Hi, next job for the gift range: a wind-up tin tortoise. The buyers are adults who like old-fashioned tin toys, so it lives on a desk and gets shown to visitors. We'll sell it as a collector's piece for 14 and up, not as a child's toy. It carries our brand and a contract factory builds it, 100,000 a year. I need it at about €4 ex works so the shops can ask €25.

It has to really walk on its four feet, no wheels, and the head should sway as it goes. One winding should take it at least 0.7 m over a hard table and last at least 5 seconds, because a mad dash isn't funny. The back is what people look at, so I want a proper pattern of raised plates and no key or hole in it. You wind it with your fingers. The winding has to hold when you let go, and it has to survive 0.08 N m at the key from someone who doesn't know when to stop.

For the gift box, keep it within 155 mm long, 80 mm wide and 45 mm tall with head and legs in any position, and under 60 g. People will press on it, so 10 N on top of the back must not leave a dent or a lame leg. No raw edge round the shell where you pick it up. If it rocks backwards it should catch itself before it sits on its tail. Dry rooms only, no batteries.

The designer's answer:

**What the tortoise has to carry and do**

1. I aim at 49 g, a weight of 0.48 N. The heaviest load is the 10 N press, about twenty times the weight. The motor only has to move the toy. I allow 5 N mm at each pair of legs, which is 0.19 N where a foot grips, 26 to 27 mm from its pivot. The two pairs together then push with almost four fifths of the toy's weight.

**Getting a walk from one upright axis**

2. The spring lies flat, on an upright arbor with the key under the belly. The alternative is a drum on edge with a side key. That breaks the clean back, its motion must be turned through a right angle to swing the legs, and a 36 mm drum leaves only 9 mm of the 45 mm height for floor clearance, belly and shell. Lying flat, the whole motor fits between a belly 13.2 mm up and a shell top at 36.3 mm.

3. Two cross levers each carry a left and a right leg and swing on upright pivots 48 mm apart. Four separately cranked legs would need four cranks and their links, which the €4 aim does not allow. The head is fixed to the front lever, so it sways at no extra cost.

4. Nine teeth hang from the barrel's lower cover and strike two tappets on each lever in turn. The levers sit on opposite sides of the barrel, so an odd count puts them half a cycle apart. They swing in opposite senses and diagonal feet step together. The teeth push each lever 18° either way. The bridge's end legs stop any overswing at 22° in front and 32° behind.

**Making the feet go forward only**

5. With plain soles, two feet slide back while two slide forward, and their friction largely cancels. So a rubber cam hangs on a pin in each foot. Its 3 mm tread is centred 1 mm aft of the pin. Moving forward it trails, and the steel sole slides. Pushed back, it rolls onto its high side if friction exceeds 1/3 (1 mm over 3 mm), which rubber on a dry table should give. It lifts the foot by 1 × sin 30° less 0.125 mm of slack, about 0.4 mm, and so unloads the returning feet.

6. Each stroke moves a foot 15 to 16.5 mm, of which about 1.7 mm is lost while its claw rolls. One tooth makes two strokes and so gives about 28 mm of travel.

**Spring, ratchet and pace**

7. The mainspring is 4.2 × 0.25 mm strip, about 650 mm long. Its rate is E·b·t³/12L = 1.74 N mm per radian, or 11 N mm a turn. After five turns it gives 55 N mm and the coils are shut. Bending stress averages 6 × 55/(4.2 × 0.25²) = 1,260 MPa, which calls for tempered spring steel.

8. A lever turns 72° while the barrel turns 40°, so two levers at 5 N mm ask 2 × 5 × 72/40 = 18 N mm before friction. I expect the toy to stop at about 22 N mm, and count on three of the five turns. That is 27 teeth, or 0.76 m.

9. Left free, the spring would be spent in a few seconds. An 84-tooth wheel on the barrel drives a pinion of 10, whose star wheel rattles a weighted anchor. I estimate 33 barrel turns a minute at full wind and 24 at half wind, so the top three turns, at about 28, last some 6.4 s.

10. A spring pawl under the belly drops into eight windows punched in the belly itself, which saves a ratchet wheel. At 80 N mm its two tongues take 80/(2 × 7.5) = 5.3 N each. The arbor's 2.1 mm square sees about 42 MPa in torsion, and one drive tooth 80/19 = 4.2 N.

**A thin shell that can be pressed**

11. The shell is 0.2 mm tinplate, 80 × 60 mm. Grooves 0.7 mm deep part 13 scutes and ten rim plates; they make the pattern and stiffen the dome. The cut edge is turned in all round, 1.1 mm wide, out of the fingers' way.

12. A press on the back goes through the rim into the 0.3 mm belly, up the bridge's four legs, down onto the pivots' shoulders and out through the legs. With four feet down, each takes 2.6 N at up to 35 mm. At the hind lever's hub, 8.45 mm of 0.8 mm sheet remains beside the hole: 92 N mm/0.90 mm³ = about 100 MPa, and it is much the same where the lever narrows to 6.6 mm next to the hub. DC01 is sure to stand 140 MPa. On two diagonal feet alone the hub would see 5.2 × 27/0.90 = 156 MPa, so unless the claws prove to give way first, the hind lever needs thicker sheet. The front lever has more width there and is 0.6 mm thick. Two beads, 0.9 mm deep, stiffen the belly from pivot to pivot.

13. A sheet tail is soldered under the belly. Below it a 1.8 mm wire comes down to 1.3 mm over the floor. The tail's tip is more than 5 mm up, so the wire touches first.

**How 100,000 a year and €4 shape the pieces**

- Sheet pieces are stamped from DC01 strip, except the pawl, which is spring steel, and the star wheel. Shell, belly, head and jaw are drawn and trimmed; bridge, cock, tooth plate and key come from progressive dies. All five bridge bearings are punched at one station, so their spacing does not depend on assembly.
- Pivots, spindles, arbor and claw pins are cold headed from C10C wire. Journals run in plain punched holes with 0.1 mm of play, lightly oiled.
- Star wheel, pinion and spacer are brass. The pinion is hobbed; the star wheel is blanked.
- Claws are moulded natural rubber.
- There are 37 pieces and no screws: folded tabs, staking, press fits, spot welds and a little solder hold nearly everything. Strip, wire, rubber and oil are bought; no finished components are. There is no wiring.

**Building it from the belly up**

1. Solder tail and wire to the painted belly, and rivet the wire's stub.
2. Stake the claw pins in their lugs and weld the lugs into the feet. Fold and weld the head to the front lever, paint, and fold in the jaw. Stake the levers on their pivots and push on the claws.
3. Stand both levers in the belly.
4. Build the motor: tooth plate, barrel, arbor, spacer, spring, great wheel; fold the barrel's ears. Lower it in, teeth down.
5. Rivet pawl and key from below while an anvil can still back the arbor's free top.
6. Build the regulator on the bridge, fit the bridge over the three spindles, fold its tabs, wind and try.
7. Fit the shell, turn in its rim and fold its six tabs. Bend the legs until all four feet touch.

Service means bending the shell's tabs and turned-in rim open, which thin sheet stands only once or twice.

**Check against the brief**

- Walks on four feet, head sways: met by layout; grip to be tested.
- 0.7 m a winding: to be tested; 0.76 m worked out. If the toy stops above 24 N mm it falls short and needs a stronger spring.
- 5 s: to be tested; about 6.4 s estimated.
- Patterned back without key or hole: met.
- Winding holds: met by the pawl, with up to 45° of backlash.
- 0.08 N m at the key: met on the figures above, as soft C10C yields in shear at about 100 MPa; the strip beside the spring's eye, 0.5 mm² in all, sees 80/(2.625 × 0.5) = 61 MPa, and spring steel stands over 1,000. The spring has no slipping end, so a strong hand loads the parts directly.
- Length 155 mm: met, 137 mm with the head straight. Width 80 mm: met, about 72 mm at the widest swing. Height 45 mm: met, under 37 mm raised on its claws.
- 60 g: met on an estimated 49 g.
- 10 N on the back: to be tested. I expect the belly to begin yielding at a notch near 12 N, so the margin is thin, and nobody may lean on it. On two diagonal feet the hind lever may yield at about 9 N, and then needs thicker sheet. That notch needs a larger radius or the belly thicker sheet, and the shell's own dent under a fingertip is still to be worked out.
- No raw rim edge: met.
- Catches itself before the tail: met.
- Wound by fingers, no batteries: met; the key's wings are 15 mm apart, so a full spring asks 55/15 = 3.7 N on each.
- Dry rooms: met with paint, plating and oil.
- 100,000 a year: stamping, heading and moulding suit it; assembly at 400 a day (250 days) has yet to be timed.
- Brand: not in the model yet; a printed mark must be added.
- €4: not costed; the factory must price it before release. Shared cross levers, punched bearings, the ratchet in the belly and tabs for screws serve it.

Two more weak spots stay open. It may veer by a few degrees a second, so the strokes must be evened out on samples, and there is no stop lever: you hold the legs, and the buyer must be asked if that will do. It is not built to pass a children's toy test. EU toy law exempts only some collectors' pieces, such as historical replicas, and only if marked 14 and over; whether this is one must be settled first.

design.py (build123d, millimetres) builds the pieces and their assembly, and ends with product, the parts list, where each made piece names the folder of its shop programs. Its other words: bodies: what moves as one, the first standing still; joins: how the copies of a body hold; joints: a tree, each at 0 in the pose drawn; holds_by: the pair that keeps a setting, or hand, or load; lifted: off the floor for this move; stops: copies that meet at the end of a range; couples: gears, screws, belts and cables; followers: pushed along until they touch; springs: their two ends; order: each copy with the way it comes from, and how far; show: about six seconds of the product at work; pushed: stays until it is moved on; bends: pressed aside as the other moves; yearly: how many are made in a year; spec: the ratings, loads, sizes and flows of such a product; turn: leaves its place by turning. Part 1 of 2:

FILE: design.py
"""Wind-up tin tortoise: a spring barrel with nine teeth rocks two leg levers in opposite senses, and a one-way claw
under each foot turns their swing into steps; a star wheel and anchor set the pace."""
from functools import cache
from math import acos, atan2, cos, degrees, hypot, pi, radians, sin, sqrt, tan

from build123d import *


# Sheet
SHELL_T = 0.2
TIN = 0.25  # head and jaw
PAN = 0.3  # belly and barrel
PLATE = 0.5  # tail, bridge and star wheel
FRONT_T, HIND_T = 0.6, 0.8  # the levers; the hind one is narrower at its hub
TAB_W = 3.0  # every folded tab
SLOT_PLAY = 0.3  # a slot is so much longer and wider than its tab
TAB_POINT = 0.6  # off both corners of a tab that has to find a slot
FOLD_R = 0.15  # inside a tab that is folded square

# Shell
RIM_A, RIM_B = 40.0, 30.0  # half length and half width
RIM_Z, RIM_H, RIM_R = 17.0, 2.8, 1.0
DOME_A, DOME_B, DOME_C, DOME_Z = 39.4, 29.4, 21.3, 15.0  # half axes of the dome, height of its centre
GROOVE_W, GROOVE_FLOOR, GROOVE_DEPTH = 3.0, 0.8, 0.7
RING_A, RING_B = 32.0, 23.8  # the groove round the scutes
SCUTE_CORNERS = [(0, 12.2), (9.2, 5.8), (17.0, 11.0), (25.0, 4.3)]  # zigzag beside the back's row, one quarter
SIDE_GROOVE_ENDS = {0: 90, 2: 57, 3: 17}  # corner: where its groove meets the ring, degrees
RIM_GROOVES = [0, 39, 74]  # between the rim plates, one quarter, degrees
SHELL_TABS = [106, 84, 6]  # one side, degrees round the rim
SHELL_TAB_L = 1.0  # beyond the hem
HEM_W, HEM_R = 1.1, 0.5  # the rim's cut edge is turned in all round, out of the fingers' way

# Belly
BELLY_Z = 13.2  # underside
FLOOR_Z = BELLY_Z + PAN
LIP_PLAY, LIP_H = 0.05, 2.0  # the lip inside the shell's rim
WALL_ANGLE, LEDGE_W, BELLY_R = 55, 1.0, 0.6  # the wall, the ledge that the tabs fold under, the corners
BELLY_TRIM = [(-33, 4, 6), (-28, 13.5, 4), (-23, 16.8, 4), (-15.5, 16.8, 4), (-15.5, 32, 0), (8, 32, 0), (8, 16.5, 5), (24, 14.5, 5), (33.5, 4.0, 1.5), (42, 7, 0)]  # x, y, corner radius: room for neck and legs
BEAD_END, BEAD_Y, BEAD_W, BEAD_DEPTH = (23.0, 9.0), 15.2, 3.8, 0.9  # two beads stiffen the floor from pivot to pivot, round the pawl
RATCHET_N, RATCHET_R, RATCHET_L, RATCHET_W = 8, 7.5, 2.6, 2.8  # windows for the pawl

# Spindles
PIVOT_X = 24.0
PIVOT_D, PIVOT_BODY_D, PIVOT_SEAT_D, PIVOT_STAKE_D, PIVOT_COLLAR_D = 2.0, 2.6, 3.2, 3.9, 4.6
PIVOT_PLAY = 0.25  # endwise, under the collar
STAKE_H, SEAT_PLAY = 0.4, 0.05  # a staked lip; a seat is so much under its hole until the stake swells it
ARBOR_D, CORE_D, ARBOR_SQUARE, SQUARE_CORNERS_D = 3.0, 5.0, 2.1, 2.8
ARBOR_HEAD_D, ARBOR_HEAD_H = 3.2, 0.4
ARBOR_STEP_D, STEP_CHAMFER, STEP_PLAY = 4.0, 0.2, 0.15  # the tooth plate runs on this step, which stops the spacer; the plate's play is endwise
BARB_OUT, BARB_L, BARB_H, BARB_ANGLE = 0.55, 1.2, 1.2, -60  # the hook that a chisel raises from the arbor's core
RUN_PLAY = 0.1  # journals in their punched holes
SPINDLE_OUT, LEAD_IN, POINT = 0.7, 0.3, 0.6  # journals beyond the sheet that carries them; their chamfer; that of those which the bridge has to find

# Levers
LEVER_TOP = 15.6
THROW = 18  # each way, as far as the teeth push
FRONT_SWING, HIND_SWING = 22, 32  # each way, to the stops on the bridge's end legs
FRONT_POSE, HIND_POSE = 18, -32
STOP_PLAY, STOP_L = 0.5, 1.5  # round an end leg; the face that meets it
# Tappets, with the barrel toward -x: the working faces (root, middle, tip), the throat between them and the back of the second.
# A tooth pushes 30 to 53 degrees off the line to the pivot, so the faces lock only at a friction of 0.5
TAPPETS = dict(entry=[(-0.6, -17.8), (-6.3, -11.2), (-7.4, -6.0)], leave=[(-0.7, 7.0), (-5.5, 9.5), (-10.8, 9.2)],
               throat=[(-6.7, -6.4), (-4.0, -6.8), (-1.3, -6.1), (-1.5, -3.8), (-3.1, 0), (-2.0, 3.2), (-0.6, 5.7)], back=[(-10.3, 10.1), (-4.6, 13.0)])
# A leg: its root on the lever and its heading; its side view (along, down); rows (aside, arch) at even steps; its edges and the place of its lug (along, aside)
FRONT_LEG = dict(root=(-2.6, 14.2), heading=125, half=6.6, t=FRONT_T, lug=(13.6, -0.9),
                 spine=[(0, 0), (5.5, 1.5), (11.5, 5.8), (17.5, 11.3), (23.0, 17.0)],
                 rows=[(0, 0), (-0.2, 0.6), (-0.6, 1.6), (-0.9, 2.1), (-0.8, 2.2), (-0.5, 2.1), (0, 2.0), (0.4, 1.9)],
                 fore=[(-0.6, 6.2), (1.6, 4.8), (7, 4.3), (13, 4.7), (17, 6.1), (19.2, 5.6)], aft=[(1.6, -4.6), (7, -6.0), (13, -6.1), (17, -5.6), (19.6, -4.6)], toe=(22.2, 0.4))
HIND_LEG = dict(root=(1.6, 14.9), heading=80, half=8.0, t=HIND_T, lug=(13.25, 2.6),
                spine=[(0, 0), (5.5, 1.5), (11.2, 5.5), (16.5, 11.2), (21.6, 17.0)],
                rows=[(-1.0, 0), (-0.4, 0.5), (1.2, 1.3), (2.5, 2.0), (2.6, 2.3), (2.7, 1.9), (3.1, 1.4), (3.3, 1.2)],
                fore=[(3.2, 1.9), (5.6, 3.4), (7.4, 6.2), (9.4, 7.6), (12.4, 6.9), (14.1, 8.2), (15.8, 9.7), (17.8, 8.9)],
                aft=[(0, -4.6), (6, -2.9), (11.6, -2.4), (16.0, -3.8), (18.2, -3.0)], toe=(20.8, 3.0))
ARCH_AT = 5.0  # the arch is measured so far from the crown
TOE_PITCH, TOE_DEPTH = 3.6, 0.4  # creases between the toes
SEAT_START, SEAT_L, SEAT_HALF_W = 11.5, 18.0, 12.0  # the front lever's seat for the neck
SEAT_TIP = (-22.6, 8.7)  # the seat runs on under the neck's arch

# Claws. A rubber cam hangs in the hollow of each foot and rests on the floor just aft of its pin.
# Going forward it trails, and the steel sole slides. Pushed back, it rolls onto its high side, grips and raises that foot by 0.4.
CLAW_Z, CLAW_OFFSET, CLAW_ROCK = 3.0, 1.0, 30  # the pin's height, which is the tread's radius; the tread's centre aft of the pin; degrees each way
CLAW_T, CLAW_HUB_R, CLAW_PLAY = 3.0, 1.8, 0.25  # the play is endwise, on each side
CLAW_BORE_PLAY = 0.25  # the moulded hole hangs loose on its pin
CLAW_HORN, CLAW_TAIL, CLAW_TIP = 3.0, 4.0, 0.8  # both meet the lug's ears, and the tail's weight keeps the tread on the floor
CLAW_TAIL_H = 1.0  # the tail is short and blunt, and swings inside the leg's arch
PIN_D, PIN_HEAD_D, PIN_HEAD_H, TENON_D, TENON_HEAD_D, TENON_HEAD_H = 1.4, 2.4, 0.5, 1.0, 1.8, 0.25
LUG_T, LUG_W, LUG_KNEE_Z = 0.4, 3.4, 5.8
LUG_SLOPE, LUG_FLANGE_W, LUG_FLANGE_L = 44, 2.6, 3.5
LUG_EAR_Z, LUG_EAR_H, LUG_EAR_L = 4.0, 1.3, 2.0

# Head and jaw, from the front pivot
NECK_START, NECK_BEND, NECK_R, HEAD_TILT = 8.0, 23.0, 8.0, 13
HEAD_EDGE = [(0, 8.7), (5, 9.3), (11, 10.2), (15, 10.0), (19, 8.0), (22, 4.0), (23.5, 0)]  # along the tilted face
SKULL = [(-1.8, 5.8), (1.4, 8.2), (6.6, 9.6), (13.9, 10.1), (18.2, 8.8), (21.3, 5.5), (23.5, 0.5)]  # profile that is turned about an axis under the face
SKULL_SINK, SKULL_RAKE = 5.5, 11.5
NAPE = [(16.4, 7.6), (17.4, 9.2), (19.5, 10.3), (23.0, 10.7), (30.0, 10.0)]  # the neck's arch, turned about a level axis under the neck
NAPE_SINK = 8.2
CHIN = [(2.0, 2.6), (3.6, 5.3), (7, 7.7), (12, 9.0), (16, 8.4), (19, 6.4), (21.8, 2.6)]  # turned about an axis over the face
CHIN_SINK = 3.2
JAW_START = 1.5
JAW_TABS = [0.22, 0.62]  # along the head's edge
NECK_TAB_X, NECK_NOTCH = -15.0, 0.6
WRAP_L = 1.2  # a tab lies so far under the edge that it wraps

# Tail and trailing wire
TAIL = dict(root=(41.0, 0), heading=0, half=4.0, t=PLATE, spine=[(0, 0), (4, 0.6), (9, 3.2), (14.5, 6.6)], rows=[(0, 0), (0, 1.8), (0, 4.0), (0, 6.0), (0, 7.0), (0, 7.5)])
TAIL_EDGE = [(27.5, 3.5), (41.0, 3.5), (47.0, 2.3), (54.8, 1.6)]
WIRE_D = 1.8
# The root is a hairpin that is soldered along the belly, and its stub is riveted through it
WIRE_KNEE_X, HAIRPIN_X, HAIRPIN_R, STUB_X, STUB_R = 19.5, 17.0, 2.5, 23.5, 1.8
STUB_HEAD_D, STUB_HEAD_H = 2.8, 0.5
WIRE_STEPS = [(-28, 4.0), 17.8, (46, 11.0), 16.8, (-8, 14.0), 3.4]  # aft of the knee: straights, and bends (angle, radius)

# Motor
TEETH, TOOTH_R, TOOTH_W, TOOTH_H, TOOTH_T = 9, 20.5, 3.0, 2.3, 0.6
TOOTH_NOTCH, TOOTH_RELIEF = 3.0, 0.8  # the tooth's own length in the flat, and room to bend it
TOOTH_Z = 16.6  # underside of the tooth plate
BARREL_Z = TOOTH_Z + TOOTH_T
BARREL_D, BARREL_H = 36.0, 4.4
BARREL_GAP, GAP_ANGLE = 1.4, 14  # the spring's hook passes between the ring's ends
EARS, EAR_L = [23, 143, 263, 343], 1.5  # degrees, on both edges; the first is at the end that the hook pulls on
EAR_SLOT_W, EAR_PLAY = 0.7, 0.03  # the ears bear on the inner edges and the ends of their slots, which lines up both bearings
BARREL_POSE, FIRST_STROKE = -48, 6
SPOKES, SPOKE_W, HUB_R = 4, 2.5, 4.0  # tooth plate and great wheel
PLATE_WINDOW_R, WHEEL_WINDOW_R = 15.0, 15.8
SPRING_T, SPRING_W, SPRING_HALF_TURNS, HOOK_AT, HOOK_R, HOOK_L = 0.25, 4.2, 30, 17.3, 1.2, 2.5
SPRING_STRAIN = 0.0069  # the most in the strip, from run down to tight: the coils close before it takes a set
SPRING_PITCH, INNER_HALF_TURNS = 0.45, 14  # the innermost coils, run down, lie no further apart
EYE_D = 2.2  # the hole that catches on the arbor's hook
SPRING_Z = BARREL_Z + (BARREL_H - SPRING_W) / 2
WHEEL_Z = BARREL_Z + BARREL_H
END_PLAY = 0.1
SPACER_D, SPACER_GRIP = 5.0, 0.02
BEND_R = 0.5

# Bridge
BRIDGE_Z = WHEEL_Z + 1.5
BRIDGE_TOP = BRIDGE_Z + PLATE
LEG_W, BRIDGE_TAB_L = 5.0, 1.8
BRIDGE_ARM_X, BRIDGE_ARM_Y, BRIDGE_NOSE_X, BRIDGE_HEEL_X = -3.0, 22.8, -30.5, 33.3  # middles of the legs
BRIDGE_SPINE = [(1.5, 6.4, 4), (10, 4.2, 8), (18, 3.2, 8), (24, 4.5, 8), (29.5, 2.5, 2)]  # x, y, corner radius: the edge aft of the arms
BRIDGE_DECK = [(-27.5, 2.5, 0.8), (-25.5, 9.3, 2.5), (-6.2, 12.4, 2)]  # before the arms, under the regulator
BRIDGE_FLANK = [(-28.2, 2.5, 0.8), (-26.5, 4.0, 1.5), (-7.5, 6.8, 3)]  # before the arms, on the other side
SPINDLE_TOP = BRIDGE_TOP + SPINDLE_OUT
PIVOT_SHOULDERS = (FLOOR_Z + PIVOT_PLAY, BRIDGE_Z - END_PLAY / 2)

MODULE, PRESSURE_ANGLE, SHIFT, BACKLASH = 0.5, 20, 0.4, 0.12  # the pinion is shifted out, the wheel in
WHEEL_TEETH, WHEEL_T = 84, 0.4
PINION_TEETH, PINION_L, PINION_SEAT_D, PINION_GRIP = 10, 2.0, 1.5, 0.05
REGULATOR_ANGLE = 165  # star wheel and anchor stand on this radius of the barrel
STAR_AT = MODULE * (WHEEL_TEETH + PINION_TEETH) / 2
STAR_TEETH, STAR_R, STAR_ROOT_R, STAR_ROUND, STAR_Z, STAR_POSE = 10, 6.8, 4.7, 0.2, BRIDGE_TOP + 1.9, 18
ANCHOR_AT, ANCHOR_T, ANCHOR_Z = STAR_AT - 9.2, 1.0, BRIDGE_TOP + 1.7  # sagging in its bearings, it stays clear of arbor and bridge
ANCHOR_SWING = 8  # each way, until an arm banks on a leg of the cock
ANCHOR_PALLET = [(2.3, 2.4, 2), (2.9, 5.3, 0.5), (5.25, 4.05, 0.3), (3.6, 7.3, 1)]
ANCHOR_STEM = [(-3.5, 1.0, 3), (-28.5, 1.0, 2), (-30, 5.1, 1.2), (-36, 5.1, 1.5)]  # with its weight, which swings inside the hind pivot
JOURNAL_D, SPINDLE_SEAT_D, SPINDLE_COLLAR_D, REGULATOR_PLAY = 1.6, 2.6, 3.2, 0.25  # the upper journals; the lower ones are as thick as the pivots'
COCK_T, COCK_Z, COCK_AT, COCK_Y, COCK_SLOT_PLAY = 0.4, BRIDGE_TOP + 4.4, 11.0, 7.0, 0.1
SPINDLE_SHOULDER = COCK_Z - REGULATOR_PLAY

# Key and pawl
PAWL_T, PAWL_GAP, PAWL_HUB_D, PAWL_ARM_W = 0.25, 0.5, 8.0, 3.0
TONGUE_W, TONGUE_L, TONGUE_RISE, TONGUE_R = 2.0, 6.5, 7, 2.0
TONGUE_PRELOAD = 2  # degrees that a tongue is bent further than it sits
PAWL_Z = BELLY_Z - PAWL_GAP - PAWL_T
KEY_T, KEY_SPAN, KEY_W, WING_L, WING_H, WING_R = 0.8, 22.0, 6.0, 7.0, 7.0, 3.0
WING_NECK = 0.8
KEY_Z = PAWL_Z - KEY_T
SQUARE_PLAY = 0.1


def flanks(start, heading, steps, t):
    """Both sides of a strip, as the points of each straight (a length) and bend (angle, radius of its middle)."""
    at, way, sides = Vector(*start), Vector(1, 0).rotate(Axis.Z, heading), ([], [])
    for step in steps:
        left = Vector(-way.Y, way.X)
        if isinstance(step, tuple):
            angle, radius = step
            centre = at + left * (radius if angle > 0 else -radius)
            spots = [(centre + (at - centre).rotate(Axis.Z, angle * f), left.rotate(Axis.Z, angle * f)) for f in (0, 0.5, 1)]
            way = way.rotate(Axis.Z, angle)
        else:
            spots = [(at, left), (at + way * step, left)]
        at = spots[-1][0]
        for side, off in zip(sides, (t / 2, -t / 2)):
            side.append([p + n * off for p, n in spots])
    return sides


def run(points):
    return Edge.make_line(*points) if len(points) == 2 else Edge.make_three_point_arc(*points)


def band(start, heading, steps, t):
    """The section of a bent strip."""
    left, right = flanks(start, heading, steps, t)
    face = Face(Wire([run(p) for p in (*left, [left[-1][-1], right[-1][-1]], *right[::-1], [right[0][0], left[0][0]])]))
    return face if face.normal_at().Z > 0 else -face


def length(steps):
    return sum(radians(abs(s[0])) * s[1] if isinstance(s, tuple) else s for s in steps)


def tab(root, way, bend_to, steps, t, folded, point=0):
    """A tab that leaves root along way. Until it is folded it is straight, and as long as its middle line."""
    plane = Plane(root, x_dir=way, z_dir=Vector(way).cross(Vector(bend_to)))
    steps = steps if folded else [length(steps)]
    strip = Solid.extrude(plane.offset(-TAB_W / 2) * band((0, 0), 0, steps, t), plane.z_dir * TAB_W)
    tip = plane.from_local_coords(flanks((0, 0), 0, steps, 0)[0][-1][-1])
    return strip.chamfer(point, None, [strip.edges().sort_by_distance(tip + plane.z_dir * s * TAB_W)[0] for s in (1, -1)]) if point else strip


def rounded(corners):
    """A face through corners (x, y, radius)."""
    face = Face(Wire.make_polygon([c[:2] for c in corners]))
    for x, y, radius in corners:
        if radius:
            face = face.fillet_2d(radius, [face.vertices().sort_by_distance((x, y, 0))[0]])
    return face if face.normal_at().Z > 0 else -face


def both_sides(half):
    return [*half, *((p[0], -p[1], *p[2:]) for p in half[::-1] if p[1])]


def oval(a, b, angle):
    return Vector(a * cos(radians(angle)), b * sin(radians(angle)))


def turned(profile):
    with BuildPart() as part:
        with BuildSketch(Plane.XZ):
            Polygon(*profile, align=None)
        revolve(axis=Axis.Z)
    return part.part


def flat_piece(face, z, t):
    with BuildPart() as part:
        with BuildSketch(Plane.XY.offset(z)):
            add(face)
        extrude(amount=t)
    return part.part


def staked_seat(z, t, seat_d, lip_d, shank_d, staked):
    """Radius and height of a seat that rises from z through a piece t thick and ends on a shank.
    Until it is staked, it is longer by the metal of its lip, and ends in a cone."""
    seat, lip, shank, slim = seat_d / 2, lip_d / 2, shank_d / 2, (seat_d - SEAT_PLAY) / 2
    if staked:
        return [(seat, z), (seat, z + t), (lip, z + t), (lip, z + t + STAKE_H), (shank, z + t + STAKE_H)]
    top = z + (t * (seat**2 - shank**2) + STAKE_H * (lip**2 - shank**2)) / (slim**2 - shank**2)
    return [(slim, z), (slim, top - LEAD_IN), (shank, top + LEAD_IN)]


# Shell

def dome(inset):
    ball = Solid.make_sphere(1, Plane(origin=(0, 0, 0), x_dir=(0, 0, -1), z_dir=(1, 0, 0)))
    return ball.transform_geometry(Matrix([[DOME_A - inset, 0, 0, 0], [0, DOME_B - inset, 0, 0], [0, 0, DOME_C - inset, DOME_Z]]))


def over(p):
    """The point of the dome above a point of the plan."""
    return Vector(p.X, p.Y, DOME_Z + DOME_C * sqrt(1 - (p.X / DOME_A) ** 2 - (p.Y / DOME_B) ** 2))


def vee(near, way, inset):
    """The corners of a groove's section, at the dome's point next to near."""
    q = near - Vector(0, 0, DOME_Z)
    q /= Vector(q.X / DOME_A, q.Y / DOME_B, q.Z / DOME_C).length
    up = Vector(q.X / DOME_A**2, q.Y / DOME_B**2, q.Z / DOME_C**2).normalized()
    side, slope = up.cross(way).normalized(), 2 * GROOVE_DEPTH / (GROOVE_W - GROOVE_FLOOR)
    keel = q + Vector(0, 0, DOME_Z) - up * (slope * GROOVE_W / 2 + inset * hypot(1, slope))
    return [keel, *(keel + (up * slope + side * s) * 0.75 * GROOVE_W for s in (1, -1))]


def groove(a, b, inset):
    return Solid.make_loft([Wire.make_polygon(vee(a + (b - a) * (k / 3), b - a, inset)) for k in range(4)])


def ring_groove(inset):
    sections = [vee(over(oval(RING_A, RING_B, a)), oval(RING_A, RING_B, a + 90), inset) for a in range(8, 368, 15)]
    rails = [Edge.make_spline(list(rail), periodic=True, parameters=list(range(len(rail) + 1))) for rail in zip(*sections)]
    return Solid(Shell([Face.make_surface_from_curves(rails[k - 1], rails[k]) for k in range(3)])).fix()


def groove_lines():
    corners = [Vector(*c) for c in SCUTE_CORNERS]
    lines = [(over(a), over(b)) for a, b in zip(corners, corners[1:])]
    lines += [(over(c), over(Vector(c.X, -c.Y))) for c in corners[1::2]]
    lines += [(over(corners[k]), over(oval(RING_A, RING_B, a))) for k, a in SIDE_GROOVE_ENDS.items()]
    lines += [(over(oval(RING_A, RING_B, a)), oval(DOME_A, DOME_B, a) + Vector(0, 0, RIM_Z + 1)) for a in RIM_GROOVES]
    quarters = [[Vector(p.X * i, p.Y * j, p.Z) for p in line] for i in (1, -1) for j in (1, -1) for line in lines]
    return {tuple(round(v, 3) for v in a + b): (a, b) for a, b in quarters}.values()


@cache
def shell_form(inset, bottom):
    """All that lies inside the shell's outer face (inset 0) or its inner face (inset SHELL_T)."""
    with BuildPart() as form:
        add(dome(inset))
        add(ring_groove(inset), mode=Mode.SUBTRACT)
        add([groove(a, b, inset) for a, b in groove_lines()], mode=Mode.SUBTRACT)
        add(dome(inset + GROOVE_DEPTH))
        split(bisect_by=Plane.XY.offset(RIM_Z + RIM_H - RIM_R))
        with BuildPart() as rim:
            with BuildSketch(Plane.XY.offset(bottom)):
                Ellipse(RIM_A - inset, RIM_B - inset)
            extrude(amount=RIM_Z + RIM_H - inset - bottom)
            fillet(rim.edges().sort_by(Axis.Z)[-1], RIM_R - inset)
    return form.part


SKIRT_Z = RIM_Z - HEM_W - SHELL_T / 2  # where the rim ends until it is turned in


def shell_tabs(folded):
    """They go on from the hem, under the belly's ledge."""
    tabs = []
    for angle in (s * a for a in SHELL_TABS for s in (1, -1)):
        edge, inward = oval(RIM_A, RIM_B, angle), -oval(RIM_B, RIM_A, angle).normalized()
        if folded:
            root, way, side = edge + inward * (HEM_W - 0.2) + Vector(0, 0, RIM_Z - SHELL_T / 2), inward, (0, 0, 1)
        else:
            root, way, side = edge + inward * (SHELL_T / 2 + 0.03) + Vector(0, 0, SKIRT_Z + 0.2), (0, 0, -1), inward
        tabs.append(tab(root, way, side, [SHELL_TAB_L + 0.2], SHELL_T, folded))
    return tabs


def shell_hem():
    with BuildPart() as hem:
        for inset, mode in ((0, Mode.ADD), (SHELL_T, Mode.SUBTRACT)):
            with BuildPart(mode=mode) as pan:
                with BuildSketch(Plane.XY.offset(RIM_Z - SHELL_T + inset)):
                    Ellipse(RIM_A - inset, RIM_B - inset)
                extrude(amount=2 * HEM_R - inset)
                fillet(pan.edges().sort_by(Axis.Z)[0], HEM_R - inset)
        with BuildSketch():
            Ellipse(RIM_A - HEM_W, RIM_B - HEM_W)
        extrude(amount=RIM_Z + HEM_R, mode=Mode.SUBTRACT)
    return hem.part


def make_shell(folded=True):
    bottom = RIM_Z - SHELL_T + 2 * HEM_R if folded else SKIRT_Z
    with BuildPart() as shell:
        add(shell_form(0, bottom))
        add(shell_form(SHELL_T, bottom - 1), mode=Mode.SUBTRACT)
        if folded:
            add(shell_hem())
        add(shell_tabs(folded))
    return shell.part


# Belly

@cache
def belly_form(inset, top):
    """All that lies inside the belly's outer face (inset 0) or its inner face (inset PAN)."""
    bend = BELLY_R + PAN / 2
    wall = (RIM_Z - BELLY_Z - 2 * bend * (1 - cos(radians(WALL_ANGLE)))) / sin(radians(WALL_ANGLE))
    steps = [(WALL_ANGLE, bend), wall, (-WALL_ANGLE, bend), LEDGE_W, (90, bend), top - RIM_Z - bend - PAN / 2]
    profile = flanks((0, BELLY_Z + PAN / 2), 0, steps, 2 * inset - PAN)[0]
    lip = SHELL_T + LIP_PLAY + inset + profile[-1][-1].X

    def ring(p):
        return Wire.make_ellipse(RIM_A - lip + p.X, RIM_B - lip + p.X, Plane.XY.offset(p.Y))

    def skin(points):
        rings = [ring(p) for p in points]
        return Face(rings[1], rings[:1]) if points[-1].Y - points[0].Y < 0.01 else Shell.make_loft(rings).face()

    with BuildPart() as form:
        add(Solid(Shell([Face(ring(profile[0][0])), *map(skin, profile), Face(ring(profile[-1][-1]))])).fix())
        with BuildSketch(Plane.XY.offset(BELLY_Z + inset)):
            SlotArc(run([BEAD_END, (0, BEAD_Y), (-BEAD_END[0], BEAD_END[1])]), BEAD_W - 2 * inset * tan(radians(45 / 2)))
            mirror(about=Plane.XZ)
        extrude(amount=-BEAD_DEPTH, taper=45)
    return form.part


def bridge_feet():
    """Where each leg of the bridge stands, and the way its tab is folded."""
    arms = [(Vector(BRIDGE_ARM_X, s * BRIDGE_ARM_Y), Vector(0, -s)) for s in (1, -1)]
    return [*arms, (Vector(BRIDGE_NOSE_X, 0), Vector(1, 0)), (Vector(BRIDGE_HEEL_X, 0), Vector(-1, 0))]


def tab_slot(at, way, t, play=SLOT_PLAY):
    return Pos(at) * Rot(0, 0, degrees(atan2(way.Y, way.X))) * Face.make_rect(t + play, TAB_W + play)


def belly_holes():
    with BuildSketch() as holes:
        Circle((ARBOR_D + RUN_PLAY) / 2)
        with GridLocations(2 * PIVOT_X, 0, 2, 1):
            Circle((PIVOT_D + RUN_PLAY) / 2)
        with Locations((STUB_X - 0.1, 2 * HAIRPIN_R)):
            SlotOverall(WIRE_D + 0.4, WIRE_D + 0.1)
        with PolarLocations(RATCHET_R, RATCHET_N, ARBOR_POSE):
            with Locations((0, RATCHET_L / 2 - 0.1)):
                RectangleRounded(RATCHET_W, RATCHET_L, 0.3)
        add([tab_slot(at, way, PLATE) for at, way in bridge_feet()])
    return holes.sketch


def make_belly():
    with BuildPart() as belly:
        add(belly_form(0, RIM_Z + LIP_H))
        add(belly_form(PAN, RIM_Z + LIP_H + 1), mode=Mode.SUBTRACT)
        extrude(rounded(both_sides(BELLY_TRIM)), amount=RIM_Z + RIM_H, mode=Mode.INTERSECT)
        extrude(belly_holes(), amount=RIM_Z - 1, dir=(0, 0, 1), mode=Mode.SUBTRACT)
    return belly.part


# Levers

def limb_place(limb, top):
    return Pos(*limb["root"], top) * Rot(0, 0, limb["heading"])


def limb_form(limb, top, toes=0.0):
    """An arched strip that runs out level from its root and curves down; toes is the depth of the creases at its end."""
    points = [Vector(x, 0, -down) for x, down in limb["spine"]]
    spine = Edge.make_spline(points, tangents=[Vector(1, 0, 0), (points[-1] - points[-2]).normalized()])
    sections = []
    for k, (aside, arch) in enumerate(limb["rows"]):
        along = k / (len(limb["rows"]) - 1)
        crease = toes * max(0.0, min(1.0, 4 * along - 2.4))

        def fall(y):
            return arch * (y / ARCH_AT) ** 2 + crease * cos(radians(180 * y / TOE_PITCH)) ** 4 * (abs(y) < 1.5 * TOE_PITCH)

        across = [limb["half"] * (i / 16 - 1) for i in range(33)]
        outer = [Vector(y + aside, -fall(y)) for y in across]
        inner = [p - Vector(fall(y + 0.01) - fall(y - 0.01), 0.02).normalized() * limb["t"] for p, y in zip(outer, across)]
        skins = [Edge.make_spline(side, parameters=across) for side in (outer, inner[::-1])]
        section = Wire([skins[0], run([outer[-1], inner[-1]]), skins[1], run([inner[0], outer[0]])])
        sections.append(Plane(spine @ along, x_dir=(0, 1, 0), z_dir=spine % along) * section)
    return limb_place(limb, top) * Solid.make_loft(sections)


def on_lever(leg, point, side=1):
    p = (limb_place(leg, 0) * Pos(*point)).position
    return Vector(p.X, side * p.Y)


def leg_edges(leg, side):
    """A leg's outline from above, from the fore edge of its root round the toes to the aft edge."""
    return Edge.make_spline([on_lever(leg, p, side) for p in (*leg["fore"], leg["toe"], *leg["aft"][::-1])])


def tappet_edges(turn, entry_leg, exit_leg):
    """The lever's edge toward the barrel, from leg to leg."""
    entry, leave, throat, back = ([Vector(*p) * turn for p in TAPPETS[name]] for name in ("entry", "leave", "throat", "back"))
    return [run([entry_leg, entry[0]]), run(entry), run([entry[-1], throat[0]]), Edge.make_spline([*throat, leave[0]]), run(leave), run([leave[-1], back[0]]), run([*back, exit_leg])]


def stop_faces(start, swing):
    """The ends of the two faces that meet the sides of an end leg of the bridge, from start along +x."""
    return [[Vector(x, s * LEG_W / 2).rotate(Axis.Z, s * swing) for x in (start, start + STOP_L)] for s in (1, -1)]


def front_window():
    """The bridge's nose leg stands in this slot."""
    (a, b), (c, d) = ([-p for p in face] for face in stop_faces(-BRIDGE_NOSE_X - PIVOT_X - STOP_L / 2, FRONT_SWING))
    return Face(Wire([run([a, b]), run([b, Vector(-b.length, 0), d]), run([d, c]), run([c, Vector(STOP_PLAY - a.length, 0), a])]))


def front_outline():
    left, right = leg_edges(FRONT_LEG, -1), leg_edges(FRONT_LEG, 1)
    y, half = SEAT_HALF_W, (TAB_W + SLOT_PLAY) / 2
    seat = [((right @ 0).X - 1, (right @ 0).Y), (-SEAT_START, y), (NECK_TAB_X + half, y), (NECK_TAB_X + half, y - NECK_NOTCH), (NECK_TAB_X - half, y - NECK_NOTCH), (NECK_TAB_X - half, y), (-SEAT_L, y), SEAT_TIP]
    nose = Wire.make_polygon([right @ 0, *both_sides(seat), left @ 0], close=False)
    return Face(Wire([left, right, *nose.edges(), *tappet_edges(-1, right @ 1, left @ 1)]))


def hind_outline():
    left, right = leg_edges(HIND_LEG, -1), leg_edges(HIND_LEG, 1)
    heel = BRIDGE_HEEL_X - PIVOT_X - PLATE / 2
    (a, b), (c, d) = stop_faces(heel - STOP_PLAY, HIND_SWING)
    back = [run([right @ 1, b]), run([b, a]), run([a, Vector(heel - STOP_PLAY, 0), c]), run([c, d]), run([d, left @ 1])]
    return Face(Wire([left, right, *back, *tappet_edges(1, left @ 0, right @ 0)]))


def lever_form(leg):
    """The lever's sheet as it is pressed, before it is trimmed."""
    aside = leg["rows"][0][0]
    fore, aft = (on_lever(leg, (0, aside + s * leg["half"])) for s in (1, -1))
    with BuildPart() as form:
        add(limb_form(leg, LEVER_TOP, TOE_DEPTH))
        mirror(about=Plane.XZ)
        with BuildSketch(Plane.XY.offset(LEVER_TOP - leg["t"])):
            Polygon(*both_sides([(PIVOT_X, aft.Y), (aft.X, aft.Y), (fore.X, fore.Y), (fore.X - SEAT_L, fore.Y + SEAT_L * 0.8)]), align=None)
        extrude(amount=leg["t"])
    return form.part


def lever(leg, outline, windows=()):
    with BuildPart() as part:
        add(lever_form(leg))
        extrude(outline, amount=RIM_Z, both=True, mode=Mode.INTERSECT)
        split(bisect_by=Plane.XY)  # the level soles
        Hole(PIVOT_SEAT_D / 2, 2 * RIM_Z)
        for window in windows:
            extrude(window, amount=RIM_Z, both=True, mode=Mode.SUBTRACT)
    return part.part


def make_front_lever():
    return lever(FRONT_LEG, front_outline(), [front_window()])


def make_hind_lever():
    return lever(HIND_LEG, hind_outline())


def pivot_profile(t, staked):
    """Radius and height, from the foot up. A lever t thick lies on the collar and is staked from above, clear of both journals."""
    journal, collar, body = PIVOT_D / 2, PIVOT_COLLAR_D / 2, PIVOT_BODY_D / 2
    foot, under, (low, shoulder) = BELLY_Z - SPINDLE_OUT, LEVER_TOP - t, PIVOT_SHOULDERS
    return [(0, foot), (journal - LEAD_IN, foot), (journal, foot + LEAD_IN), (journal, low), (collar, low), (collar, under),
            *staked_seat(under, t, PIVOT_SEAT_D, PIVOT_STAKE_D, PIVOT_BODY_D, staked),
            (body, shoulder), (journal, shoulder), (journal, SPINDLE_TOP - POINT), (journal - POINT, SPINDLE_TOP), (0, SPINDLE_TOP)]


def make_front_pivot(staked=True):
    return turned(pivot_profile(FRONT_T, staked))


def make_hind_pivot(staked=True):
    return turned(pivot_profile(HIND_T, staked))


# Claws: lug, pin and claw lie on the XY plane, with the pin along z and y upward in the toy

EAR_REACH = LUG_W / 2 + BEND_R + LUG_T
CLAW_SHOULDER = (LUG_EAR_Z - CLAW_Z) * cos(radians(CLAW_ROCK)) - EAR_REACH * sin(radians(CLAW_ROCK))  # it meets an ear at each end of the rock


def lug_face():
    """The lug as far as it stays flat."""
    with BuildSketch() as face:
        Circle(LUG_W / 2)
        Rectangle(LUG_W, LUG_KNEE_Z - CLAW_Z, align=(Align.CENTER, Align.MIN))
        Circle(TENON_D / 2, mode=Mode.SUBTRACT)
    return face.sketch


def make_lug():
    """The flange is welded into the leg's arch; the ears stop the claw."""
    knee = BEND_R + LUG_T / 2
    flange = band((LUG_KNEE_Z - CLAW_Z, -LUG_T / 2), 0, [(LUG_SLOPE, knee), LUG_FLANGE_L], LUG_T)
    ear = band((LUG_W / 2, -LUG_T / 2), 0, [(90, knee), LUG_EAR_L], LUG_T)
    with BuildPart() as lug:
        add(flat_piece(lug_face(), -LUG_T, LUG_T))
        extrude(Plane.YZ * flange, amount=LUG_FLANGE_W / 2, both=True)
        extrude(Plane.XZ.offset(CLAW_Z - LUG_EAR_Z) * ear, amount=LUG_EAR_H, dir=(0, 1, 0))
        mirror(about=Plane.YZ)
    return lug.part


def claw_pin_profile(staked):
    """Radius and height, from the tenon up; the claw is pushed on over the head's cone."""
    tenon, lip, body, head, neck = TENON_D / 2, TENON_HEAD_D / 2, PIN_D / 2, PIN_HEAD_D / 2, CLAW_T + 2 * CLAW_PLAY
    foot = -LUG_T - TENON_HEAD_H * (1 if staked else (lip / tenon) ** 2)
    end = [(lip, foot), (lip, -LUG_T), (tenon, -LUG_T)] if staked else [(tenon, foot)]
    return [(0, foot), *end, (tenon, 0), (body, 0), (body, neck), (head, neck), (head, neck + PIN_HEAD_H - LEAD_IN), (body, neck + PIN_HEAD_H), (0, neck + PIN_HEAD_H)]


def make_claw_pin(staked=True):
    return turned(claw_pin_profile(staked))


def make_claw():
    """Its tail lies toward +x."""
    tread = [Vector(CLAW_OFFSET, 0) + oval(CLAW_Z, CLAW_Z, a - 90) for a in (-CLAW_ROCK, 0, CLAW_ROCK + 5)]
    with BuildPart() as claw:
        with BuildSketch():
            with BuildLine():
                ThreePointArc(*tread)
                Polyline(tread[-1], (CLAW_TAIL, CLAW_SHOULDER - CLAW_TAIL_H), (CLAW_TAIL, CLAW_SHOULDER), (-CLAW_HORN, CLAW_SHOULDER),
                         (-CLAW_HORN, CLAW_SHOULDER - CLAW_TIP), (-CLAW_HUB_R, CLAW_SHOULDER - 1.5 * CLAW_TIP), tread[0])
            make_face()
            Circle(CLAW_HUB_R)
            Circle((PIN_D + CLAW_BORE_PLAY) / 2, mode=Mode.SUBTRACT)
        extrude(amount=CLAW_T / 2, both=True)
    return claw.part


def lug_plane(leg, side):
    """The lug's inner face on its lever, with z along the pin, away from the toes."""
    inward = -oval(1, 1, side * leg["heading"])
    return Plane(on_lever(leg, leg["lug"], side) + Vector(0, 0, CLAW_Z), x_dir=inward.rotate(Axis.Z, 90), z_dir=inward)


def claw_plane(leg, side):
    """The claw's middle on its lever, with x aft."""
    lug = lug_plane(leg, side).offset(CLAW_PLAY + CLAW_T / 2)
    return Plane(lug.origin, x_dir=lug.x_dir * side, z_dir=lug.z_dir * side)


# Head: the face between head and jaw has x toward the nose

JAW_FACE = Plane((-NECK_BEND, 0, LEVER_TOP), x_dir=(-cos(radians(HEAD_TILT)), 0, sin(radians(HEAD_TILT))), z_dir=(sin(radians(HEAD_TILT)), 0, cos(radians(HEAD_TILT))))


def egg(profile, sink, inset, rake=0):
    """A body of revolution whose axis lies sink under the XY plane (over it, if negative)."""
    outer = Edge.make_spline(profile)
    spots = [outer @ (k / 16) + (outer % (k / 16)).rotate(Axis.Z, -90) * inset for k in range(17)]
    ends = Wire.make_polygon([spots[-1], (spots[-1].X, 0), (spots[0].X, 0), spots[0]], close=False)
    section = Face(Wire([Edge.make_spline(spots), *ends.edges()]))
    return Pos(0, 0, -sink) * Rot(0, -rake, 0) * Rot(-90 if sink > 0 else 90, 0, 0) * Solid.revolve(section, 360, Axis.X)


def head_edge():
    return Edge.make_spline(both_sides(HEAD_EDGE))


def head_form(inset, depth=22.0):
    """All that lies under the head's outer face (inset 0) or its inner face (inset TIN)."""
    knee = Vector(-NECK_BEND, LEVER_TOP) + Vector(tan(radians(HEAD_TILT / 2)), 1) * (TIN - inset)
    nose = knee + Vector(-cos(radians(HEAD_TILT)), sin(radians(HEAD_TILT))) * (HEAD_EDGE[-1][0] + 6)
    with BuildPart() as form:
        with BuildSketch(Plane.XZ):
            Polygon((nose.X, LEVER_TOP - depth), (0, LEVER_TOP - depth), (0, knee.Y), (knee.X, knee.Y), (nose.X, nose.Y), align=None)
        extrude(amount=2 * HEAD_EDGE[0][1], both=True)
        add(JAW_FACE * egg(SKULL, SKULL_SINK, inset, SKULL_RAKE))
        add(Pos(0, 0, LEVER_TOP) * Rot(0, 0, 180) * egg(NAPE, NAPE_SINK, inset))
    return form.part


def wrap(t):
    return [0.4, (180, (t + TIN) / 2), WRAP_L]


def head_outline():
    """Head and neck from above."""
    neck = SEAT_HALF_W - NECK_NOTCH
    edge = Edge.make_spline([(p.X, p.Y) for p in map(JAW_FACE.from_local_coords, both_sides(HEAD_EDGE))])
    with BuildSketch() as plan:
        with BuildLine():
            add(edge)
            flange = Polyline(both_sides([(NECK_TAB_X - TAB_W, -neck), (-SEAT_START, -neck), (-NECK_START, SEAT_START - NECK_START - neck)]))
            RadiusArc(flange @ 0, edge @ 0, NECK_R)
            RadiusArc(edge @ 1, flange @ 1, NECK_R)
        make_face()
    return plan.sketch


def head_tabs(folded):
    tabs = []
    for s in (1, -1):
        tabs.append(tab((NECK_TAB_X, s * (SEAT_HALF_W - NECK_NOTCH - 0.35), LEVER_TOP + TIN / 2), (0, s, 0), (0, 0, -1), wrap(FRONT_T), TIN, folded))
        for at in JAW_TABS:
            u = at / 2 if s > 0 else 1 - at / 2
            out = (head_edge() % u).rotate(Axis.Z, 90)
            tabs.append(JAW_FACE * tab(head_edge() @ u - out * 0.3 + Vector(0, 0, TIN / 2), out, (0, 0, -1), wrap(TIN), TIN, folded))
    return tabs


def make_head(folded=True):
    with BuildPart() as head:
        add(head_form(0))
        add(head_form(TIN, 23), mode=Mode.SUBTRACT)
        extrude(head_outline(), amount=2 * RIM_Z, both=True, mode=Mode.INTERSECT)
        add(head_tabs(folded))
    return head.part


def jaw_form(inset, height=22.0):
    """All that lies over the jaw's outer face (inset 0) or its inner face (inset TIN)."""
    with BuildPart() as form:
        with BuildSketch(Plane.XY.offset(inset - TIN)):
            with Locations((HEAD_EDGE[-1][0] / 2, 0)):
                Rectangle(HEAD_EDGE[-1][0] + 12, 4 * HEAD_EDGE[0][1])
        extrude(amount=height)
        add(egg(CHIN, -CHIN_SINK, inset))
    return form.part


def jaw_outline():
    with BuildSketch() as plan:
        with BuildLine():
            add(head_edge())
            Line(head_edge() @ 0, head_edge() @ 1)
        make_face()
        split(bisect_by=Plane.YZ.offset(JAW_START))
    return plan.sketch


def make_jaw():
    with BuildPart() as jaw:
        add(jaw_form(0))
        add(jaw_form(TIN), mode=Mode.SUBTRACT)
        extrude(jaw_outline(), amount=RIM_Z, both=True, mode=Mode.INTERSECT)
    return jaw.part


# Tail

def tail_form():
    with BuildPart() as form:
        add(limb_form(TAIL, BELLY_Z))
        with BuildSketch(Plane.XY.offset(BELLY_Z - PLATE)):
            with Locations(TAIL["root"]):
                Rectangle(TAIL["root"][0] - PIVOT_X, 2 * TAIL["half"], align=(Align.MAX, Align.CENTER))
        extrude(amount=PLATE)
    return form.part


def tail_outline():
    return rounded(both_sides([(*p, r) for p, r in zip(TAIL_EDGE, (1.0, 6.0, 20.0, 1.3))]))


def make_tail():
    with BuildPart() as tail:
        add(tail_form())
        extrude(tail_outline(), amount=RIM_Z, mode=Mode.INTERSECT)
        extrude(tab_slot(*bridge_feet()[-1], PLATE), amount=RIM_Z, mode=Mode.SUBTRACT)
    return tail.part


WIRE_Z = BELLY_Z - WIRE_D / 2  # the hairpin's middle
STUB_STEPS = [(-90, STUB_R), STUB_X - STUB_R - HAIRPIN_X]
HAIRPIN_STEPS = [(180, HAIRPIN_R), WIRE_KNEE_X - HAIRPIN_X]
STUB_L = STUB_HEAD_H * (STUB_HEAD_D / WIRE_D) ** 2 + FLOOR_Z - WIRE_Z - STUB_R  # the straight end that becomes the rivet head


def make_trailing_wire(riveted=True):
    top = Vector(STUB_X, 2 * HAIRPIN_R, WIRE_Z + STUB_R)
    runs = [(Plane.XZ.offset(-top.Y), (top.X, top.Z), -90, STUB_STEPS), (Plane.XY.offset(WIRE_Z), (HAIRPIN_X, top.Y), 180, HAIRPIN_STEPS),
            (Plane.XZ, (WIRE_KNEE_X, WIRE_Z), 0, WIRE_STEPS)]
    path = Wire([plane * run(p) for plane, start, heading, steps in runs for p in flanks(start, heading, steps, 0)[0]])
    with BuildPart() as wire:
        with BuildSketch(Plane(top)):
            Circle(WIRE_D / 2)
        sweep(path=path)
        with BuildSketch(Plane((top.X, top.Y, FLOOR_Z if riveted else top.Z))):
            Circle((STUB_HEAD_D if riveted else WIRE_D) / 2)
        extrude(amount=STUB_HEAD_H if riveted else STUB_L)
    return wire.part


# Motor

TOOTH_PITCH = 360 / TEETH
EAR_R = (BARREL_D - PAN) / 2


def ear_places():
    return [(oval(EAR_R - 0.03, EAR_R - 0.03, a), oval(-1, -1, a)) for a in EARS]


def cover_holes(window_r, journal_d):
    """What tooth plate and great wheel share: the bearing, the windows between the spokes and the slots for the barrel's ears."""
    with BuildSketch() as holes:
        Circle(window_r)
        Circle(HUB_R, mode=Mode.SUBTRACT)
        with PolarLocations(window_r / 2, SPOKES):
            Rectangle(window_r + 1, SPOKE_W, mode=Mode.SUBTRACT)
        fillet(holes.vertices(), 1.5)
        Circle((journal_d + RUN_PLAY) / 2)
        with Locations([Pos(at + inward * (PAN / 2 + EAR_PLAY)) * Rot(0, 0, angle) for (at, inward), angle in zip(ear_places(), EARS)]):
            Rectangle(EAR_SLOT_W, TAB_W + 2 * EAR_PLAY, align=(Align.MIN, Align.CENTER))
    return holes.sketch


def tooth_plate_face():
    """The plate as far as it stays flat; a tooth's leading face lies on a radius."""
    with BuildSketch() as face:
        Circle(TOOTH_R)
        with PolarLocations(0, TEETH):
            with Locations((TOOTH_R - TOOTH_W - TOOTH_RELIEF, -BEND_R - TOOTH_T)):
                Rectangle(2 * TOOTH_W, TOOTH_NOTCH + BEND_R + TOOTH_T, align=Align.MIN, mode=Mode.SUBTRACT)
        add(cover_holes(PLATE_WINDOW_R, ARBOR_STEP_D), mode=Mode.SUBTRACT)
    return face.sketch


def make_tooth_plate():
    section = band((-BEND_R - TOOTH_T - 0.5, TOOTH_Z + TOOTH_T / 2), 0, [0.5, (-90, BEND_R + TOOTH_T / 2), TOOTH_H - BEND_R], TOOTH_T)
    tooth = Solid.extrude(Plane.YZ.offset(TOOTH_R - TOOTH_W) * section, (TOOTH_W, 0, 0))
    with BuildPart() as plate:
        with BuildSketch(Plane.XY.offset(TOOTH_Z)):
            add(tooth_plate_face())
        extrude(amount=TOOTH_T)
        with PolarLocations(0, TEETH):
            add(tooth)
    return plate.part


GAP_HALF = degrees(BARREL_GAP / BARREL_D)


def tab_steps(through, t, lap):
    """A tab t thick passes a sheet and is folded square under it."""
    return [through - FOLD_R, (90, FOLD_R + t / 2), lap]


def make_barrel(folded=True):
    """A rolled ring with ears on both edges."""
    with BuildPart() as barrel:
        with BuildSketch(Plane.XZ.rotated((0, 0, GAP_ANGLE + GAP_HALF))):
            with Locations((EAR_R, BARREL_Z + BARREL_H / 2)):
                Rectangle(PAN, BARREL_H)
        revolve(axis=Axis.Z, revolution_arc=360 - 2 * GAP_HALF)
        for root, inward in ear_places():
            for z, way, cover in ((BARREL_Z, -1, TOOTH_T), (WHEEL_Z, 1, WHEEL_T)):
                add(tab(root + Vector(0, 0, z), (0, 0, way), inward, tab_steps(cover, PAN, EAR_L), PAN, folded, TAB_POINT))
    return barrel.part


SPRING_START = (CORE_D / 2 + SPRING_T / 2 + 0.03, 0)
EYE_ANGLE = BARB_ANGLE - 16  # the eye's edge toward the spring's end lies against the hook
HOOK_ANGLE = -degrees(atan2(HOOK_R, HOOK_AT))  # from the inner end to the outer hook
ARBOR_POSE = BARREL_POSE + GAP_ANGLE - HOOK_ANGLE


def spring_steps():
    """Half a turn on the arbor's core, half turns that open outward, a straight tail, and the hook round the barrel's wall."""
    coils = [(-180, SPRING_START[0])]
    for k in range(1, SPRING_HALF_TURNS):
        tight = sqrt((SPRING_START[0] - SPRING_T / 2) ** 2 + SPRING_T * length(coils) / pi)
        radius = 1 / (1 / tight - 2 * SPRING_STRAIN / SPRING_T)
        if 1 < k < INNER_HALF_TURNS:
            radius = min(radius, coils[-1][1] + SPRING_PITCH / 2)
        coils.append((-180, radius))
    reach = Vector(HOOK_AT + radius, 0) - flanks(SPRING_START, -90, coils, 0)[0][-1][-1]  # from the last coil's centre to the hook's
    slant = degrees(acos((radius + HOOK_R) / reach.length) + atan2(reach.Y, reach.X))
    return [*coils[:-1], (slant - 180, radius), sqrt(reach.length**2 - (radius + HOOK_R) ** 2), (180 - slant, HOOK_R), HOOK_L]


def make_mainspring():
    with BuildPart() as spring:
        extrude(Pos(0, 0, SPRING_Z) * band(SPRING_START, -90, spring_steps(), SPRING_T), amount=SPRING_W)
        with BuildSketch(Plane((0, 0, SPRING_Z + SPRING_W / 2), z_dir=oval(1, 1, EYE_ANGLE))):
            Circle(EYE_D / 2)
        extrude(amount=SPRING_START[0] + SPRING_T, mode=Mode.SUBTRACT)
    return spring.part


CORE_Z, CORE_TOP = BARREL_Z + STEP_PLAY, WHEEL_Z - END_PLAY
BARB_Z = SPRING_Z + (SPRING_W - BARB_H) / 2
SQUARE_TOP = PAWL_Z + PAWL_T
SQUARE_TIP = KEY_Z - ARBOR_HEAD_H * pi / 4 * ARBOR_HEAD_D**2 / ARBOR_SQUARE**2 - LEAD_IN / 3  # its end becomes the rivet head


def arbor_profile(riveted):
    """Radius and height, from the foot up, with the square as the round over its corners."""
    corner, journal, step, core = SQUARE_CORNERS_D / 2, ARBOR_D / 2, ARBOR_STEP_D / 2, CORE_D / 2
    foot = [(0, KEY_Z), (corner, KEY_Z)] if riveted else [(0, SQUARE_TIP), (corner - POINT, SQUARE_TIP), (corner, SQUARE_TIP + POINT)]
    return [*foot, (corner, SQUARE_TOP), (journal, SQUARE_TOP), (journal, TOOTH_Z), (step - STEP_CHAMFER, TOOTH_Z), (step, TOOTH_Z + STEP_CHAMFER),
            (step, CORE_Z), (core, CORE_Z), (core, CORE_TOP), (journal, CORE_TOP), (journal, SPINDLE_TOP - LEAD_IN), (journal - LEAD_IN, SPINDLE_TOP), (0, SPINDLE_TOP)]


def make_arbor(riveted=True):
    core, tip = CORE_D / 2, CORE_D / 2 + BARB_OUT
    with BuildPart() as arbor:
        add(turned(arbor_profile(riveted)))
        with BuildSketch(Plane.XY.offset(SQUARE_TOP)):
            Circle(CORE_D)
            Rectangle(ARBOR_SQUARE, ARBOR_SQUARE, mode=Mode.SUBTRACT)
        extrude(amount=SQUARE_TIP - SQUARE_TOP, mode=Mode.SUBTRACT)
        if riveted:
            with BuildSketch(Plane.XY.offset(KEY_Z)):
                Circle(ARBOR_HEAD_D / 2)
            extrude(amount=-ARBOR_HEAD_H)
            nick = [(core - BARB_OUT, 0), (core, 0), (core, BARB_L)]
            barb = [(core - BARB_OUT, 0), (core - BARB_OUT, -BARB_L), (tip - 0.1, -BARB_L / 2), (tip, 0.1)]
            for corners, mode in ((nick, Mode.SUBTRACT), (barb, Mode.ADD)):
                with BuildSketch(Plane.XY.offset(BARB_Z).rotated((0, 0, BARB_ANGLE))):
                    Polygon(*corners, align=None)
                extrude(amount=BARB_H, mode=mode)
    return arbor.part


def make_spacer():
    """Pressed onto the arbor up to its step, under the tooth plate, it keeps the motor together and carries the barrel."""
    with BuildPart() as spacer:
        with BuildSketch():
            Circle(SPACER_D / 2)
            Circle((ARBOR_D - SPACER_GRIP) / 2, mode=Mode.SUBTRACT)
        extrude(amount=TOOTH_Z - FLOOR_Z)
    return spacer.part


def cock_feet():
    """Where the cock's legs stand, with x along the regulator, and the way their tabs are folded."""
    return [(Vector(COCK_AT, s * COCK_Y), Vector(0, -s)) for s in (1, -1)]

def bridge_top():
    """The bridge as far as it stays flat."""
    half, knee = LEG_W / 2, BEND_R + PLATE / 2
    arm = [(BRIDGE_ARM_X + s * half, BRIDGE_ARM_Y - knee, 0) for s in (-1, 1)]
    right, left = ([(BRIDGE_NOSE_X + knee, half, 0), *fore, *arm, *BRIDGE_SPINE, (BRIDGE_HEEL_X - knee, half, 0)] for fore in (BRIDGE_DECK, BRIDGE_FLANK))
    with BuildSketch() as face:
        add(rounded([*right, *((x, -y, r) for x, y, r in left[::-1])]))
        Circle((ARBOR_D + RUN_PLAY) / 2, mode=Mode.SUBTRACT)
        with GridLocations(2 * PIVOT_X, 0, 2, 1):
            Circle((PIVOT_D + RUN_PLAY) / 2, mode=Mode.SUBTRACT)
        with Locations(Rot(0, 0, REGULATOR_ANGLE)):
            with Locations((STAR_AT, 0), (ANCHOR_AT, 0)):
                Circle((PIVOT_D + RUN_PLAY) / 2, mode=Mode.SUBTRACT)
            add([tab_slot(at, way, COCK_T, COCK_SLOT_PLAY) for at, way in cock_feet()], mode=Mode.SUBTRACT)
    return face.sketch


def bridge_tabs():
    """The heel's tab passes the tail as well as the belly."""
    return [tab_steps(through, PLATE, BRIDGE_TAB_L) for through in (PAN, PAN, PAN, PAN + PLATE)]


def stool(top, z, t, floor, feet, tabs, folded):
    """A plate at height z whose legs are bent down, stand on floor and end in tabs."""
    knee = BEND_R + t / 2
    with BuildPart() as part:
        with BuildSketch(Plane.XY.offset(z)):
            add(top)
        extrude(amount=t)
        for (at, inward), steps in zip(feet, tabs):
            side = Plane(at, x_dir=-inward, z_dir=inward.cross(Vector(0, 0, -1)))
            extrude(side * band((-knee, z + t / 2), 0, [(-90, knee), z - BEND_R - floor], t), amount=LEG_W / 2, both=True)
            add(tab(at + Vector(0, 0, floor), (0, 0, -1), inward, steps, t, folded, TAB_POINT))
    return part.part


def make_bridge(folded=True):
    return stool(bridge_top(), BRIDGE_Z, PLATE, FLOOR_Z, bridge_feet(), bridge_tabs(), folded)


# Regulator

def gear_face(teeth, shift, backlash):
    """Involute teeth; the middle of the first lies on +x."""
    pitch = MODULE * teeth / 2
    base, tip, root = pitch * cos(radians(PRESSURE_ANGLE)), pitch + MODULE * (1 + shift), pitch - MODULE * (1.25 - shift)
    thickness = MODULE * (radians(90) + 2 * shift * tan(radians(PRESSURE_ANGLE))) - backlash

    def involute(r):
        return tan(acos(min(1, base / r))) - acos(min(1, base / r))

    def spot(r, side):
        return oval(r, r, side * degrees(thickness / (2 * pitch) + involute(pitch) - involute(r)))

    fore, aft = ([spot(r, side) for r in (root, (root + tip) / 2, tip)] for side in (-1, 1))
    tooth = [fore, [fore[-1], aft[-1]], aft[::-1], [aft[0], fore[0].rotate(Axis.Z, 360 / teeth)]]
    return Face(Wire([run([p.rotate(Axis.Z, k * 360 / teeth) for p in edge]) for k in range(teeth) for edge in tooth]))


def great_wheel_face():
    with BuildSketch() as face:
        add(gear_face(WHEEL_TEETH, -SHIFT, BACKLASH))
        add(cover_holes(WHEEL_WINDOW_R, ARBOR_D), mode=Mode.SUBTRACT)
    return face.sketch


def make_great_wheel():
    return flat_piece(great_wheel_face(), WHEEL_Z, WHEEL_T)


PINION_Z = BRIDGE_Z - REGULATOR_PLAY - PINION_L
PINION_POSE = 180 + 180 / PINION_TEETH + (REGULATOR_ANGLE - BARREL_POSE) * WHEEL_TEETH / PINION_TEETH


def make_pinion():
    with BuildSketch() as face:
        add(gear_face(PINION_TEETH, SHIFT, 0))
        Circle((PINION_SEAT_D - PINION_GRIP) / 2, mode=Mode.SUBTRACT)
    return flat_piece(face.sketch, PINION_Z, PINION_L)


def star_wheel_face():
    corners = [oval(r, r, k * 180 / STAR_TEETH) for k, r in enumerate([STAR_R, STAR_ROOT_R] * STAR_TEETH)]
    with BuildSketch() as face:
        add(rounded([(p.X, p.Y, STAR_ROUND) for p in corners]))
        Circle(SPINDLE_SEAT_D / 2, mode=Mode.SUBTRACT)
    return face.sketch


def make_star_wheel():
    return flat_piece(star_wheel_face(), STAR_Z, PLATE)


def anchor_face():
    """Behind each pallet, the arm's back edge lies flat on the cock's leg when the anchor has swung its way."""
    bank = [Vector(COCK_AT + LEG_W / 2 - ANCHOR_AT, COCK_Y + dy).rotate(Axis.Z, -ANCHOR_SWING) for dy in (1, -3)]
    with BuildSketch() as face:
        add(rounded(both_sides([*ANCHOR_PALLET, *((p.X, p.Y, r) for p, r in zip(bank, (0.5, 1.5))), *ANCHOR_STEM])))
        Circle(SPINDLE_SEAT_D / 2, mode=Mode.SUBTRACT)
    return face.sketch


def make_anchor():
    return flat_piece(anchor_face(), ANCHOR_Z, ANCHOR_T)


def spindle_profile(z, t, staked):
    """Radius and height, from the bridge up, for a piece t thick that lies at height z and is staked from above."""
    journal, shank, collar = JOURNAL_D / 2, PIVOT_D / 2, SPINDLE_COLLAR_D / 2
    top = COCK_Z + COCK_T + SPINDLE_OUT
    return [(shank, BRIDGE_TOP), (collar, BRIDGE_TOP), (collar, z), *staked_seat(z, t, SPINDLE_SEAT_D, SPINDLE_COLLAR_D, PIVOT_D, staked),
            (shank, SPINDLE_SHOULDER), (journal, SPINDLE_SHOULDER), (journal, top - LEAD_IN), (journal - LEAD_IN, top), (0, top)]


def star_spindle_profile(staked):
    """The pinion's knurled seat is thin enough to pass the bearing, and ends on a shoulder."""
    seat, foot, shoulder = PINION_SEAT_D / 2, PINION_Z - LEAD_IN, PINION_Z + PINION_L
    return [(0, foot), (seat - LEAD_IN, foot), (seat, PINION_Z), (seat, shoulder), (PIVOT_D / 2, shoulder), *spindle_profile(STAR_Z, PLATE, staked)]


def anchor_spindle_profile(staked):
    journal, foot = PIVOT_D / 2, BRIDGE_Z - LEAD_IN
    return [(0, foot), (journal - LEAD_IN, foot), (journal, BRIDGE_Z), *spindle_profile(ANCHOR_Z, ANCHOR_T, staked)]


def make_star_spindle(staked=True):
    return turned(star_spindle_profile(staked))


def make_anchor_spindle(staked=True):
    return turned(anchor_spindle_profile(staked))


def cock_top():
    """The cock as far as it stays flat."""
    half, reach = LEG_W / 2, COCK_Y - BEND_R - COCK_T / 2
    with BuildSketch() as face:
        add(rounded(both_sides([(COCK_AT - half, reach, 0), (COCK_AT + half, reach, 0), (COCK_AT + half, half + 1, 1), (STAR_AT + half, half - 0.3, 2)])))
        with Locations((STAR_AT, 0), (ANCHOR_AT, 0)):
            Circle((JOURNAL_D + RUN_PLAY) / 2, mode=Mode.SUBTRACT)
    return face.sketch


COCK_TABS = [tab_steps(PLATE, COCK_T, EAR_L)] * 2


def make_cock(folded=True):
    return stool(cock_top(), COCK_Z, COCK_T, BRIDGE_TOP, cock_feet(), COCK_TABS, folded)


# Key and pawl

def pawl_face():
    """The pawl as far as it stays flat: a hub and two arms, each with the root of a tongue."""
    root, outer = -TONGUE_L * cos(radians(TONGUE_RISE)) - TONGUE_R * sin(radians(TONGUE_RISE)), RATCHET_R + TONGUE_W / 2
    arm = [(root, outer, 0), (root - 1 - PAWL_ARM_W, outer, 2), (root - 1 - PAWL_ARM_W, -PAWL_HUB_D / 2, 4)]
    back = [(root - 1, PAWL_HUB_D / 2, 0.8), (root - 1, outer - TONGUE_W, 0.5), (root, outer - TONGUE_W, 0)]
    with BuildSketch() as face:
        add(rounded([(x * s, y * s, r) for s in (1, -1) for x, y, r in (*back, *arm)]))
        Rectangle(ARBOR_SQUARE + SQUARE_PLAY, ARBOR_SQUARE + SQUARE_PLAY, mode=Mode.SUBTRACT)
    return face.sketch, root


def make_pawl():
    face, root = pawl_face()
    section = band((root, PAWL_Z + PAWL_T / 2), 0, [(TONGUE_RISE, TONGUE_R), TONGUE_L], PAWL_T)
    with BuildPart() as pawl:
        with BuildSketch(Plane.XY.offset(PAWL_Z)):
            add(face)
        extrude(amount=PAWL_T)
        with PolarLocations(0, 2):
            add(Solid.extrude(Plane.XZ.offset(TONGUE_W / 2 - RATCHET_R) * section, (0, TONGUE_W, 0)))
    return pawl.part


def key_face():
    with BuildSketch() as face:
        add(rounded([(x * s, y * s, r) for s in (1, -1) for x, y, r in ((KEY_SPAN / 2, -KEY_W / 2, WING_R), (KEY_SPAN / 2, KEY_W / 2, 0))]))
        Rectangle(ARBOR_SQUARE + SQUARE_PLAY, ARBOR_SQUARE + SQUARE_PLAY, mode=Mode.SUBTRACT)
    return face.sketch
